**Hand-over after visit: fluid feedthrough for ultra-high-vacuum chambers**

The customer builds surface-science chambers and needs to bring one line of argon, nitrogen or water through the chamber wall. They want a feedthrough on a CF40 flange with a quarter-inch metal-gasket face seal coupling outside. They expect 300 a year, in lots of about 50. It is a mid-priced catalogue item.

**Must fit**
- CF40 port to ISO 3669: copper gasket 2 mm thick, recess 48.3 mm, knife edge 41.9 mm, six M6 bolts on 58.7 mm. Their bolts suit a flange 12.7 mm thick; ports sit close together, so 70 mm across at most.
- Supply lines ending in a male 1/4 inch face seal fitting, 9/16-18 UNF. The lines are rigid and cannot be turned.
- Inside, their own 1/4 inch (6.35 mm) tubing, joined by weld or compression fitting. They need 12 mm of plain diameter, reaching no more than 20 mm past the flange's sealing face.

**Targets**
- Chamber pressure 1e-10 mbar; dry bake at 450 °C.
- Line pressure 17 bar, with a safety factor of 4.
- Clear passage of at least 3.5 mm that can be flushed and blown dry.
- Outside, nothing further than 80 mm from the flange's back. With the line coupled, at least 40 mm free between flange and coupling for spanners.
- A sideways knock of 45 N at the coupling must not bend it permanently.
- The coupling's sealing face must be open to inspection and wiping with the flange still bolted on.
- Both joints must be checkable with helium from outside.

**Our shop**
We turn, mill and TIG weld vacuum parts. There is no money for dedicated tooling beyond simple fixtures at this volume, and the lathe has no face grooving tool.

**Design reasoning**

**What the brief settles and what it leaves open**

The two outer interfaces are fixed: a CF40 knife edge on one side and a 1/4 inch face seal on the other. The 450 °C bake rules out elastomers, so every permanent joint is welded and every opened joint seals on metal. What is left to design is how the line crosses the flange, how long it is, and how the welds are arranged so that they neither trap gas nor need tools we lack.

Pressure is a mild load. The sideways knock is the severe one, because the coupling has to stand well clear of the flange on a slender tube.

**One tube straight through the wall**

One option is to weld a tube to each face of the flange and let the fluid pass through the flange's own hole. That makes the flange a wetted part and needs two full seal welds. A single tube through a 6.45 mm reamed hole needs one seal weld to the flange, and the fluid never touches the flange. I take the single tube.

A rotatable flange is the other common form. Here the line sits on the axis and the coupling nut turns freely, so the angle of the bolt holes does not matter. A fixed flange does the job with one piece fewer.

**Which face carries the seal weld**

The hole leaves a thin gap round the tube, 11.5 mm long. If the air side were sealed, that gap would open into the chamber and bleed off the moisture it holds. The full weld therefore goes on the vacuum face. The air face gets only two tacks, and the gap vents between them to the outside.

A weld relief groove round the hole would balance the heat between the 1.2 mm tube wall and the 11.5 mm floor. Turning one needs a face grooving tool, which we do not have, and milling one adds a slow cut with a thin cutter. The floor stays flat, and the welder lays a fillet with ER316L filler, 2 mm high and about 14 mm across. Its toe ends 14 mm inside the knife edge. The price is a wide hand weld that needs more heat and skill.

**A coupling that turns while the line stands still**

The supply line cannot rotate, so a thread fixed to the tube is out. A loose female nut pulls on a collar behind the sealing bead. Both pieces are bought: a short 316L weld gland, and a 316 nut silver plated inside. Polishing a 0.4 mm high sealing bead ourselves for 300 pieces a year makes no sense when fitting makers stock it.

The nut's 9.1 mm back bore is centred on the gland's 8.9 mm neck and cannot pass the 12.65 mm collar. Its mouth reaches 12.7 mm beyond the bead, so it must slide back at least that far for inspection. It passes over the 7.2 mm weld cuff and runs back 48.5 mm, until it meets the tacks.

**How long the tube has to be**

The gland alone is 26.4 mm long. Flange floor and inner stub together take 11.5 + 17.7 = 29.2 mm, so the gland cannot reach through by itself and a separate tube is needed.

I set the tube at 59.5 mm: 16.5 mm above the sealing face, 12.7 mm level with the flange and 30.3 mm behind it. The nut's mouth is then 69.4 mm from the flange's back, and its rear face is 48.8 mm away when coupled. A longer tube would eat into the bending margin.

**Choosing the tube wall**

With 45 N at the nut's mouth, the moment at the flange's back is 45 × 69.4 = 3,120 N·mm. Annealed 316L yields at about 170 MPa. Quarter-inch tube comes in three likely walls:

- 0.035 inch: section modulus 18.4 mm³, so 170 MPa. No margin.
- 0.049 inch, taken as 1.2 mm: 21.4 mm³, so 146 MPa. Bore 3.95 mm.
- 0.065 inch: stiffer, but the bore falls to about 3.05 mm, under the 3.5 mm asked for.

The middle one is the only wall that meets both targets. Its drawback is that the gland's bore is 4.6 mm. The weld end is therefore bored to 4.6 mm for 3 mm and tapers back over 2 mm. Both sides of the butt weld then have a 0.875 mm wall and melt evenly, and there is no step to hold water.

**The knife edge without a grooving tool**

The flange is 304 bar, 69.3 mm across and 12.7 mm thick. Land, recess, knife edge and centre hole are cut in one clamping, so they share an axis. The knife tip lies 0.65 mm under the land, which shields it when the bare flange is put down on its face. When two flanges close on a 2 mm gasket, each edge sinks (2 − 1.3) / 2 = 0.35 mm into the copper.

The 20 degree flank falls outward from the tip to the recess wall. A small boring bar can turn the part that the gasket bears on. Near the wall the bar would foul, so the root has a 0.5 mm radius that a ball mill can finish.

**Leak test paths**

Two slots run from rim to recess, midway between bolt holes. A 63 mm slitting saw sinks in at the rim, 2.2 mm deep, and the cut rises to 0.4 mm at the recess wall. Helium reaches the gasket's edge, most of the wall stays whole to hold the copper, and the saw runs out 2.1 mm outside the knife edge. The bought nut has two 2 mm ports over its gasket for the same test.

**Order of assembly**

1. Wash all pieces and handle them with gloves.
2. Slide the nut onto the gland. It has to be on before the flange, because afterwards nothing lets it pass.
3. Push the tube into the gland's cuff and butt weld with an orbital TIG head, purging the bore with argon. With the nut forward, 18 mm of gland stub lies free up to the seam for the head.
4. Pass the tube through the flange into a setting cup that seats on the land and holds the stub square and to length.
5. Tack the air side twice, remove the cup, and weld all round on the vacuum face.
6. Passivate in citric acid, which spares the silver. Clean, leak test, cap and bag.

**Check against the brief**

- CF40 fit: met with socket head bolts. The flange is 69.3 mm across, 12.7 mm thick, with six 6.8 mm holes on 58.7 mm. Washers of 12 mm would bring it to 70.7 mm across, 0.7 mm over the limit. So we pack six small-series M6 washers of 11 mm with each feedthrough, to be pushed inward during tightening: 58.7 + 11 = 69.7 mm. The note with them asks for socket heads, since hexagon heads, 11.5 mm over the corners, would reach 70.2 mm. Washers and note still have to be added to the parts list.
- Supply line: met. The nut has the 9/16-18 UNF thread and turns alone.
- Inner stub: met. 15.5 mm of plain diameter between weld and chamfer, reaching 16.5 mm past the sealing face. The chamfer is only 0.2 mm, which leaves a 1 mm rim for a butt weld. One of 1 mm would leave 0.2 mm, to be faced off first.
- Chamber at 1e-10 mbar: to be tested, with helium on every unit.
- Bake at 450 °C: met on materials, but only with a stainless face seal gasket; nickel stops at about 315 °C. Tightness after baking is to be tested.
- 17 bar with a factor of 4: met. The thinnest wall is the 0.875 mm at the butt weld: 1.7 × 4.6 / (2 × 0.875) = 4.5 MPa, a factor of 38.
- Passage: met, 3.95 mm at its narrowest, and straight from end to end for flushing and blowing dry.
- Length and spanner room: met, 69.4 mm and 48.8 mm.
- 45 N knock: met as a steady force up to the nut's mouth, 146 against 170 MPa, cold. Further out on the supply line the lever grows and the margin soon goes. Not covered are a suddenly applied 45 N, which can double the stress to 292 MPa, and a knock during the bake, when 316L yields at about 100 MPa. Before release the customer must say whether 45 N is the peak force; if it is not, and for the bake in any case, the coupling needs a guard.
- Inspection: met. The nut slides back 48.5 mm and needs 12.7 mm.
- Helium access: met at both joints.
- Mid price: not costed. Bought pieces, machining and welding have to be priced for lots of 50 before release.
- Tooling: the setting cup is a simple fixture. The orbital head is not among the means the brief lists, so we must confirm that we have one or can pay for it.

**Weak spots I accept**

The tube bears only about 50 N at the nut, so the supply line needs its own support and the joint always needs a second spanner. The 5 mm of tube that is bored at the weld end keeps a turned surface, next to the gland's electropolished bore. A scratched bead means cutting off the gland and welding on a new one. The 11 mm bolt washers overhang the flange rim by 0.2 mm.

design.py (build123d, millimetres) builds the pieces and their assembly, and ends with product, the parts list, where each made piece names the folder of its shop programs. Its other words: bodies: what moves as one, the first standing still; joins: how the copies of a body hold; joints: a tree, each at 0 in the pose drawn; holds_by: the pair that keeps a setting, or hand, or load; stops: copies that meet at the end of a range; order: each copy with the way it comes from, and how far; show: about six seconds of the product at work; stands: false if it is held, hung or bolted down; mounted: what a wall, door or bench holds; slack: loose by nature, but captive; part_of: the larger machine; yearly: how many are made in a year; spec: the ratings, loads, sizes and flows of such a product.

FILE: design.py
"""CF40 fluid feedthrough: one 1/4 inch tube, with a female face seal on the air side."""
from math import atan2, cos, degrees, radians, sin, tan

from build123d import *


# Flange: fixed CF40 (2.75 inch), diameters of recess, knife edge and bolt circle to ISO 3669
FLANGE_D, FLANGE_T, RIM_CHAMFER = 69.3, 12.7, 0.5
BOLTS, BOLT_CIRCLE, BOLT_HOLE_D, BOLT_SINK_D = 6, 58.7, 6.8, 8  # M6 socket head bolts, on washers of 11
RECESS_D, WALL_FILLET, FLOOR_DEPTH, FLOOR_FILLET = 48.3, 0.5, 1.2, 0.4
KNIFE_D, KNIFE_DEPTH, KNIFE_ANGLE = 41.9, 0.65, 20
WALL_DEPTH = KNIFE_DEPTH + (RECESS_D - KNIFE_D) / 2 * tan(radians(KNIFE_ANGLE))
SLOTS, SLOT_W, SLOT_DEPTH, SLOT_SAW_D = 2, 1.6, 2.2, 63
FIRST_BOLT = 180 / BOLTS  # the slots lie midway between bolts
TUBE_HOLE_D = 6.45  # takes drawn tube up to 0.1 oversize

# Tube: seamless gas line tube, 1/4 x 0.049 inch
TUBE_D, TUBE_WALL, TUBE_L = 6.35, 1.2, 59.5
TUBE_BORE = TUBE_D - 2 * TUBE_WALL
STUB_L, STUB_CHAMFER = 16.5, 0.2
LINE_BAR = 17  # working pressure
MATCH_DEPTH, MATCH_TAPER_L = 3, 2  # the weld end is bored to the gland's bore, and tapers to its own

# Weld metal, laid by TIG on the flat faces of the flange
WELD_FILLET_D, WELD_H = 11, 2  # all round on the vacuum side
RIPPLES, RIPPLE_CIRCLE, RIPPLE_R, RIPPLE_H = 16, 9.5, 3, 1  # its wide toe, of overlapping pools
TACKS, TACK_D, TACK_SPAN, TACK_H, FIRST_TACK = 2, 6.5, 11, 0.8, 45  # air side; the tube hole vents between them
TACK_SLOPE = 2 * TACK_H / (TACK_SPAN - TUBE_D)

# Gland: 1/4 inch metal gasket face seal, short, for automatic tube welding
GLAND_L, GLAND_BORE = 26.4, 4.6  # from bead to seam
BEAD_D, BEAD_H, BEAD_W = 7.85, 0.4, 1.6
HEAD_D, HEAD_END = 11.4, 3.2
COLLAR_D, COLLAR_END = 12.65, 4.8
NECK_D, NECK_END, NECK_FILLET = 8.9, 8.4, 0.4
CUFF_D, CUFF_W = 7.2, 2.5  # its cuff centres the tube and is the butt weld's filler; drawn as fused
EDGE_BREAK = 0.2

# Female nut: 1/4 inch face seal, 9/16-18 UNF
NUT_AF, NUT_CORNERS, NUT_L, NUT_BACK_BORE = 19.05, 22, 20.6, 9.1
NUT_COLLAR_D, NUT_COLLAR_L, NUT_COLLAR_FILLET = 18.2, 3, 0.5
HEX_CHAMFER_ANGLE = 30
HEX_CHAMFER = (NUT_CORNERS - NUT_COLLAR_D) / 2 * tan(radians(HEX_CHAMFER_ANGLE))
MOUTH_D, MOUTH_DEPTH, MOUTH_CHAMFER = 14.7, 2, 0.3
THREAD_D, THREAD_PITCH = 14.29, 1.411
THREAD_END, NUT_BORE = 10, 12.9
MOUTH_TO_BEAD = 12.7
LIP_DEPTH = MOUTH_TO_BEAD + COLLAR_END
PORT_D = 2

# Places along the axis, from the flange's land toward the vacuum
TUBE_Z = STUB_L - TUBE_L
GLAND_Z = TUBE_Z - GLAND_L
NUT_Z = GLAND_Z - MOUTH_TO_BEAD
NUT_STOP = TACK_SLOPE * ((TACK_SPAN - NUT_BACK_BORE) / 2 - EDGE_BREAK)  # where it meets the tacks
NUT_TRAVEL = -FLANGE_T - NUT_STOP - (NUT_Z + NUT_L)

FLANGE_ROLL, NUT_ROLL = 12, 30
RIM_Z = RIM_CHAMFER - FLANGE_T
FLAT_Z = NUT_Z + (NUT_AF - NUT_COLLAR_D) / 2 * tan(radians(HEX_CHAMFER_ANGLE))
TILT = atan2((FLANGE_D - NUT_AF) / 2, RIM_Z - FLAT_Z)
AXIS = Vector(cos(TILT), 0, sin(TILT))
CENTRE = Vector(0, 0, FLANGE_D / 2 * cos(TILT) - RIM_Z * sin(TILT))
POSE = Pos(CENTRE) * Rot(Y=90 - degrees(TILT))


def on_axis(z):
    return CENTRE + AXIS * z


def make_flange():
    """The land lies on z = 0, the vacuum side up."""
    with BuildPart() as flange:
        with BuildSketch():
            Circle(FLANGE_D / 2)
        extrude(amount=-FLANGE_T)
        chamfer(flange.edges().filter_by(GeomType.CIRCLE), RIM_CHAMFER)

        # Gasket recess with the knife edge, whose flank falls as far as the wall
        with BuildSketch(Plane.XZ) as recess:
            Polygon((0, 0), (0, -FLOOR_DEPTH), (KNIFE_D / 2, -FLOOR_DEPTH), (KNIFE_D / 2, -KNIFE_DEPTH),
                    (RECESS_D / 2, -WALL_DEPTH), (RECESS_D / 2, 0), align=None)
            fillet(recess.vertices().group_by(Axis.X)[1].sort_by(Axis.Y)[0], FLOOR_FILLET)
            fillet(recess.vertices().sort_by(Axis.Y)[0], WALL_FILLET)
        revolve(axis=Axis.Z, mode=Mode.SUBTRACT)
        Hole(TUBE_HOLE_D / 2)

        # Bolt holes, countersunk on the back, their edges broken on the land
        for face, sink_d in (-Plane.XY.offset(-FLANGE_T), BOLT_SINK_D), (Plane.XY, BOLT_HOLE_D + 2 * EDGE_BREAK):
            with Locations(face), PolarLocations(BOLT_CIRCLE / 2, BOLTS, FIRST_BOLT):
                CounterSinkHole(BOLT_HOLE_D / 2, sink_d / 2, counter_sink_angle=90)

        # Sawn leak test slots, deepest at the rim
        with PolarLocations(FLANGE_D / 2, SLOTS), Locations((0, 0, SLOT_SAW_D / 2 - SLOT_DEPTH)):
            Cylinder(SLOT_SAW_D / 2, SLOT_W, rotation=(90, 0, 0), mode=Mode.SUBTRACT)
    return flange.part


def make_tube():
    """The weld end lies on z = 0, the vacuum stub up."""
    with BuildPart() as tube:
        with BuildSketch():
            Circle(TUBE_D / 2)
        extrude(amount=TUBE_L)
        chamfer(tube.edges().sort_by(Axis.Z)[-1], STUB_CHAMFER)
        Hole(TUBE_BORE / 2)

        # Equal walls at the butt weld
        with BuildSketch(Plane.XZ):
            Polygon((0, 0), (GLAND_BORE / 2, 0), (GLAND_BORE / 2, MATCH_DEPTH),
                    (TUBE_BORE / 2, MATCH_DEPTH + MATCH_TAPER_L), align=None)
        revolve(axis=Axis.Z, mode=Mode.SUBTRACT)
    return tube.part


def make_seal_weld():
    """The fillet round the vacuum stub. The flange's floor lies on z = 0."""
    with BuildPart() as weld:
        with PolarLocations(RIPPLE_CIRCLE / 2, RIPPLES), Locations((0, 0, RIPPLE_H - RIPPLE_R)):
            Sphere(RIPPLE_R, rotation=(0, 90, 0))
        split(bisect_by=Plane.XY)
        Cone(WELD_FILLET_D / 2, TUBE_D / 2, WELD_H, align=(Align.CENTER, Align.CENTER, Align.MIN))
        Hole(TUBE_D / 2)
    return weld.part


def make_tack_weld():
    """A crescent against the tube. The flange's back lies on z = 0, the air side down."""
    with BuildPart() as tack:
        with Locations(((TACK_SPAN - TACK_D) / 2, 0)):
            Cone(0, TACK_D / 2, TACK_SLOPE * TACK_D / 2, align=(Align.CENTER, Align.CENTER, Align.MAX))
        Hole(TUBE_D / 2)
    return tack.part


def make_gland():
    """The crest of the sealing bead lies on z = 0, the weld end up."""
    with BuildPart() as gland:
        with BuildSketch(Plane.XZ) as section:
            # Head, collar, neck and tube stub
            Polygon((GLAND_BORE / 2, BEAD_H), (HEAD_D / 2, BEAD_H), (HEAD_D / 2, HEAD_END),
                    (COLLAR_D / 2, HEAD_END), (COLLAR_D / 2, COLLAR_END),
                    (NECK_D / 2, COLLAR_END), (NECK_D / 2, NECK_END),
                    (TUBE_D / 2, NECK_END), (TUBE_D / 2, GLAND_L), (GLAND_BORE / 2, GLAND_L), align=None)
            _, stub, neck, head, collar = (step.sort_by(Axis.Y) for step in section.vertices().group_by(Axis.X))
            chamfer([head[0], *collar, neck[1]], EDGE_BREAK)
            fillet(section.vertices().sort_by_distance(stub[0])[0], NECK_FILLET)

            # Sealing bead
            with BuildLine():
                bead = ThreePointArc(((BEAD_D - BEAD_W) / 2, BEAD_H), (BEAD_D / 2, 0), ((BEAD_D + BEAD_W) / 2, BEAD_H))
                Line(bead @ 1, bead @ 0)
            make_face()

            # Weld cuff, highest over the seam
            with BuildLine():
                cuff = ThreePointArc((TUBE_D / 2, GLAND_L - CUFF_W / 2), (CUFF_D / 2, GLAND_L),
                                     (TUBE_D / 2, GLAND_L + CUFF_W / 2))
                Line(cuff @ 1, cuff @ 0)
            make_face()
        revolve(axis=Axis.Z)
    return gland.part


def make_nut():
    """The mouth lies on z = 0, the collar up."""
    hex_l = NUT_L - NUT_COLLAR_L
    with BuildPart() as nut:
        # Hexagon, chamfered at both ends, and the round collar
        with BuildSketch(Plane.XZ):
            Polygon((0, 0), (NUT_COLLAR_D / 2, 0), (NUT_CORNERS / 2, HEX_CHAMFER), (NUT_CORNERS / 2, hex_l - HEX_CHAMFER),
                    (NUT_COLLAR_D / 2, hex_l), (NUT_COLLAR_D / 2, NUT_L), (0, NUT_L), align=None)
        revolve(axis=Axis.Z)
        with BuildSketch():
            RegularPolygon(NUT_AF / 2, 6, major_radius=False)
        extrude(amount=NUT_L, mode=Mode.INTERSECT)
        fillet(nut.edges().sort_by(Axis.Z)[-1], NUT_COLLAR_FILLET)

        # Plain mouth, thread, gasket bore, and the lip that pulls on the gland's collar
        for d, depth in (MOUTH_D, MOUTH_DEPTH), (THREAD_D, THREAD_END), (NUT_BORE, LIP_DEPTH), (NUT_BACK_BORE, NUT_L):
            with BuildSketch():
                Circle(d / 2)
            extrude(amount=depth, mode=Mode.SUBTRACT)
        chamfer(nut.edges().group_by(Axis.Z)[0].sort_by(SortBy.RADIUS)[0], MOUTH_CHAMFER)
        chamfer(nut.edges().filter_by(GeomType.CIRCLE).filter_by(Plane.XY).group_by(SortBy.RADIUS)[0], EDGE_BREAK)

        # Two opposite leak test ports over the gasket
        with BuildSketch(Plane.XZ), Locations((0, MOUTH_TO_BEAD)):
            Circle(PORT_D / 2)
        extrude(amount=NUT_AF, both=True, mode=Mode.SUBTRACT)
    return nut.part


if __name__ == "__main__":
    assembly = Compound(children=[
        POSE * Rot(Z=FLANGE_ROLL) * make_flange(),  # Flange-1
        POSE * Pos(Z=TUBE_Z) * make_tube(),  # Tube-1
        POSE * Pos(Z=GLAND_Z) * make_gland(),  # Gland-1
        POSE * Pos(Z=NUT_Z) * Rot(Z=NUT_ROLL) * make_nut(),  # Nut-1
        POSE * Pos(Z=-FLOOR_DEPTH) * make_seal_weld(),  # Seal weld-1
        *[POSE * Pos(Z=-FLANGE_T) * place * make_tack_weld()
          for place in PolarLocations(0, TACKS, FLANGE_ROLL + FIRST_TACK)],  # Tack weld
    ])

product = {
    "name": "CF40 fluid feedthrough with 1/4 inch female face seal",
    "yearly": 300,
    "pieces": {
        "Flange": {"folder": "flange", "material": "stainless steel 304", "finish": "stainless steel"},
        "Tube": {"folder": "tube", "material": "stainless steel 316L", "finish": "stainless steel"},
        "Gland": {"bought": "face seal gland 1/4 inch, short automatic tube weld, 316L electropolished",
                  "material": "stainless steel 316L", "finish": "stainless steel", "grams": 7},
        "Nut": {"bought": "face seal female nut 1/4 inch, 9/16-18 UNF, 316 silver plated inside",
                "material": "stainless steel 316", "finish": "stainless steel", "grams": 28,
                "threads": [{"male": False, "d": THREAD_D, "pitch": THREAD_PITCH,
                             "from": [0, 0, MOUTH_DEPTH], "to": [0, 0, THREAD_END]}]},
        # Weld metal: the rod is bought, and is drawn as the welder lays it
        "Seal weld": {"bought": "TIG filler rod ER316L 1.6", "material": "stainless steel 316L",
                      "finish": "stainless steel", "grams": 0.8},
        "Tack weld": {"bought": "TIG filler rod ER316L 1.2", "material": "stainless steel 316L",
                      "finish": "stainless steel", "grams": 0.03},
    },
    "bodies": {"weldment": ["Flange-1", "Tube-1", "Gland-1", "Seal weld-1", "Tack weld-1", "Tack weld-2"],
               "nut": ["Nut-1"]},
    "joins": [
        ["Gland-1", "Tube-1", "weld"],  # orbital TIG butt weld through the cuff, bore purged with argon
        ["Tube-1", "Flange-1", "weld"],  # hand TIG with filler, bore purged: the seal weld and the two tacks
        *[[bead, parent, "weld"] for bead in ("Seal weld-1", "Tack weld-1", "Tack weld-2")
          for parent in ("Flange-1", "Tube-1")],
    ],
    # The captive nut spins, and is slid back by hand to uncover the bead. It is centred on the gland's neck and slack
    # only behind it; once coupled, thread friction on the supply line's male fitting holds it
    "joints": [{"name": "nut", "type": "turn-slide", "on": "weldment", "moves": "nut",
                "at": on_axis(GLAND_Z + COLLAR_END), "axis": AXIS, "range": [0, NUT_TRAVEL],
                "slack": True, "holds_by": "hand"}],
    "stops": [{"joint": "nut.slide", "at": 0, "between": ["Nut-1", "Gland-1"]},
              {"joint": "nut.slide", "at": NUT_TRAVEL, "between": ["Nut-1", "Tack weld-1"]}],
    "order": [
        {"put": ["Gland-1"]},
        {"put": ["Nut-1"], "from": AXIS, "travel": GLAND_L + NUT_L},
        {"put": ["Tube-1"], "from": AXIS, "travel": STUB_L},
        # A setting cup, seated on the land and in the recess, holds the stub square and to length until it is tacked
        {"put": ["Flange-1"], "from": AXIS, "travel": STUB_L + 2 * FLANGE_T},
        {"put": ["Tack weld-1", "Tack weld-2"], "from": -AXIS, "travel": TACK_D},
        {"put": ["Seal weld-1"], "from": AXIS, "travel": STUB_L + FLANGE_T},
    ],
    "show": [
        {"move": {"nut.slide": 30}, "seconds": 1.5},  # back, to inspect the bead
        {"move": {"nut.slide": 0}, "seconds": 1.5},  # forward onto the collar
        {"move": {"nut.turn": -1080}, "seconds": 2.5},  # finger tight
        {"move": {"nut.turn": -1125}, "seconds": 1},  # an eighth of a turn seals
    ],
    "stands": False,
    "mounted": ["Flange-1"],  # in use, by six bolts over a copper gasket
    "part_of": "vacuum chamber",
    "spec": {
        "mates": [["Flange-1", "CF40 flange", CENTRE, AXIS],
                  ["Gland-1", "face seal 1/4 female", on_axis(GLAND_Z), -AXIS],
                  ["Tube-1", "tube 6.35", on_axis(STUB_L), AXIS]],
        "vacuum": ["Flange-1", "Tube-1", "Gland-1", "Seal weld-1"], "mbar": 1e-10,
        "bake_c": 450,  # dry, with a stainless face seal gasket
        "wetted": ["Gland-1", "Tube-1"], "meets": ["N2", "Ar", "water"], "bar": LINE_BAR,
        "flows": [{"of": "nitrogen", "bar": LINE_BAR, "in": on_axis(GLAND_Z + 1), "out": on_axis(STUB_L - 1), "bore": 3.5}],
        "loads": [{"in": "Tube-1", "bar": LINE_BAR}, {"in": "Gland-1", "bar": LINE_BAR}],
        "grams": 380,
    },
}
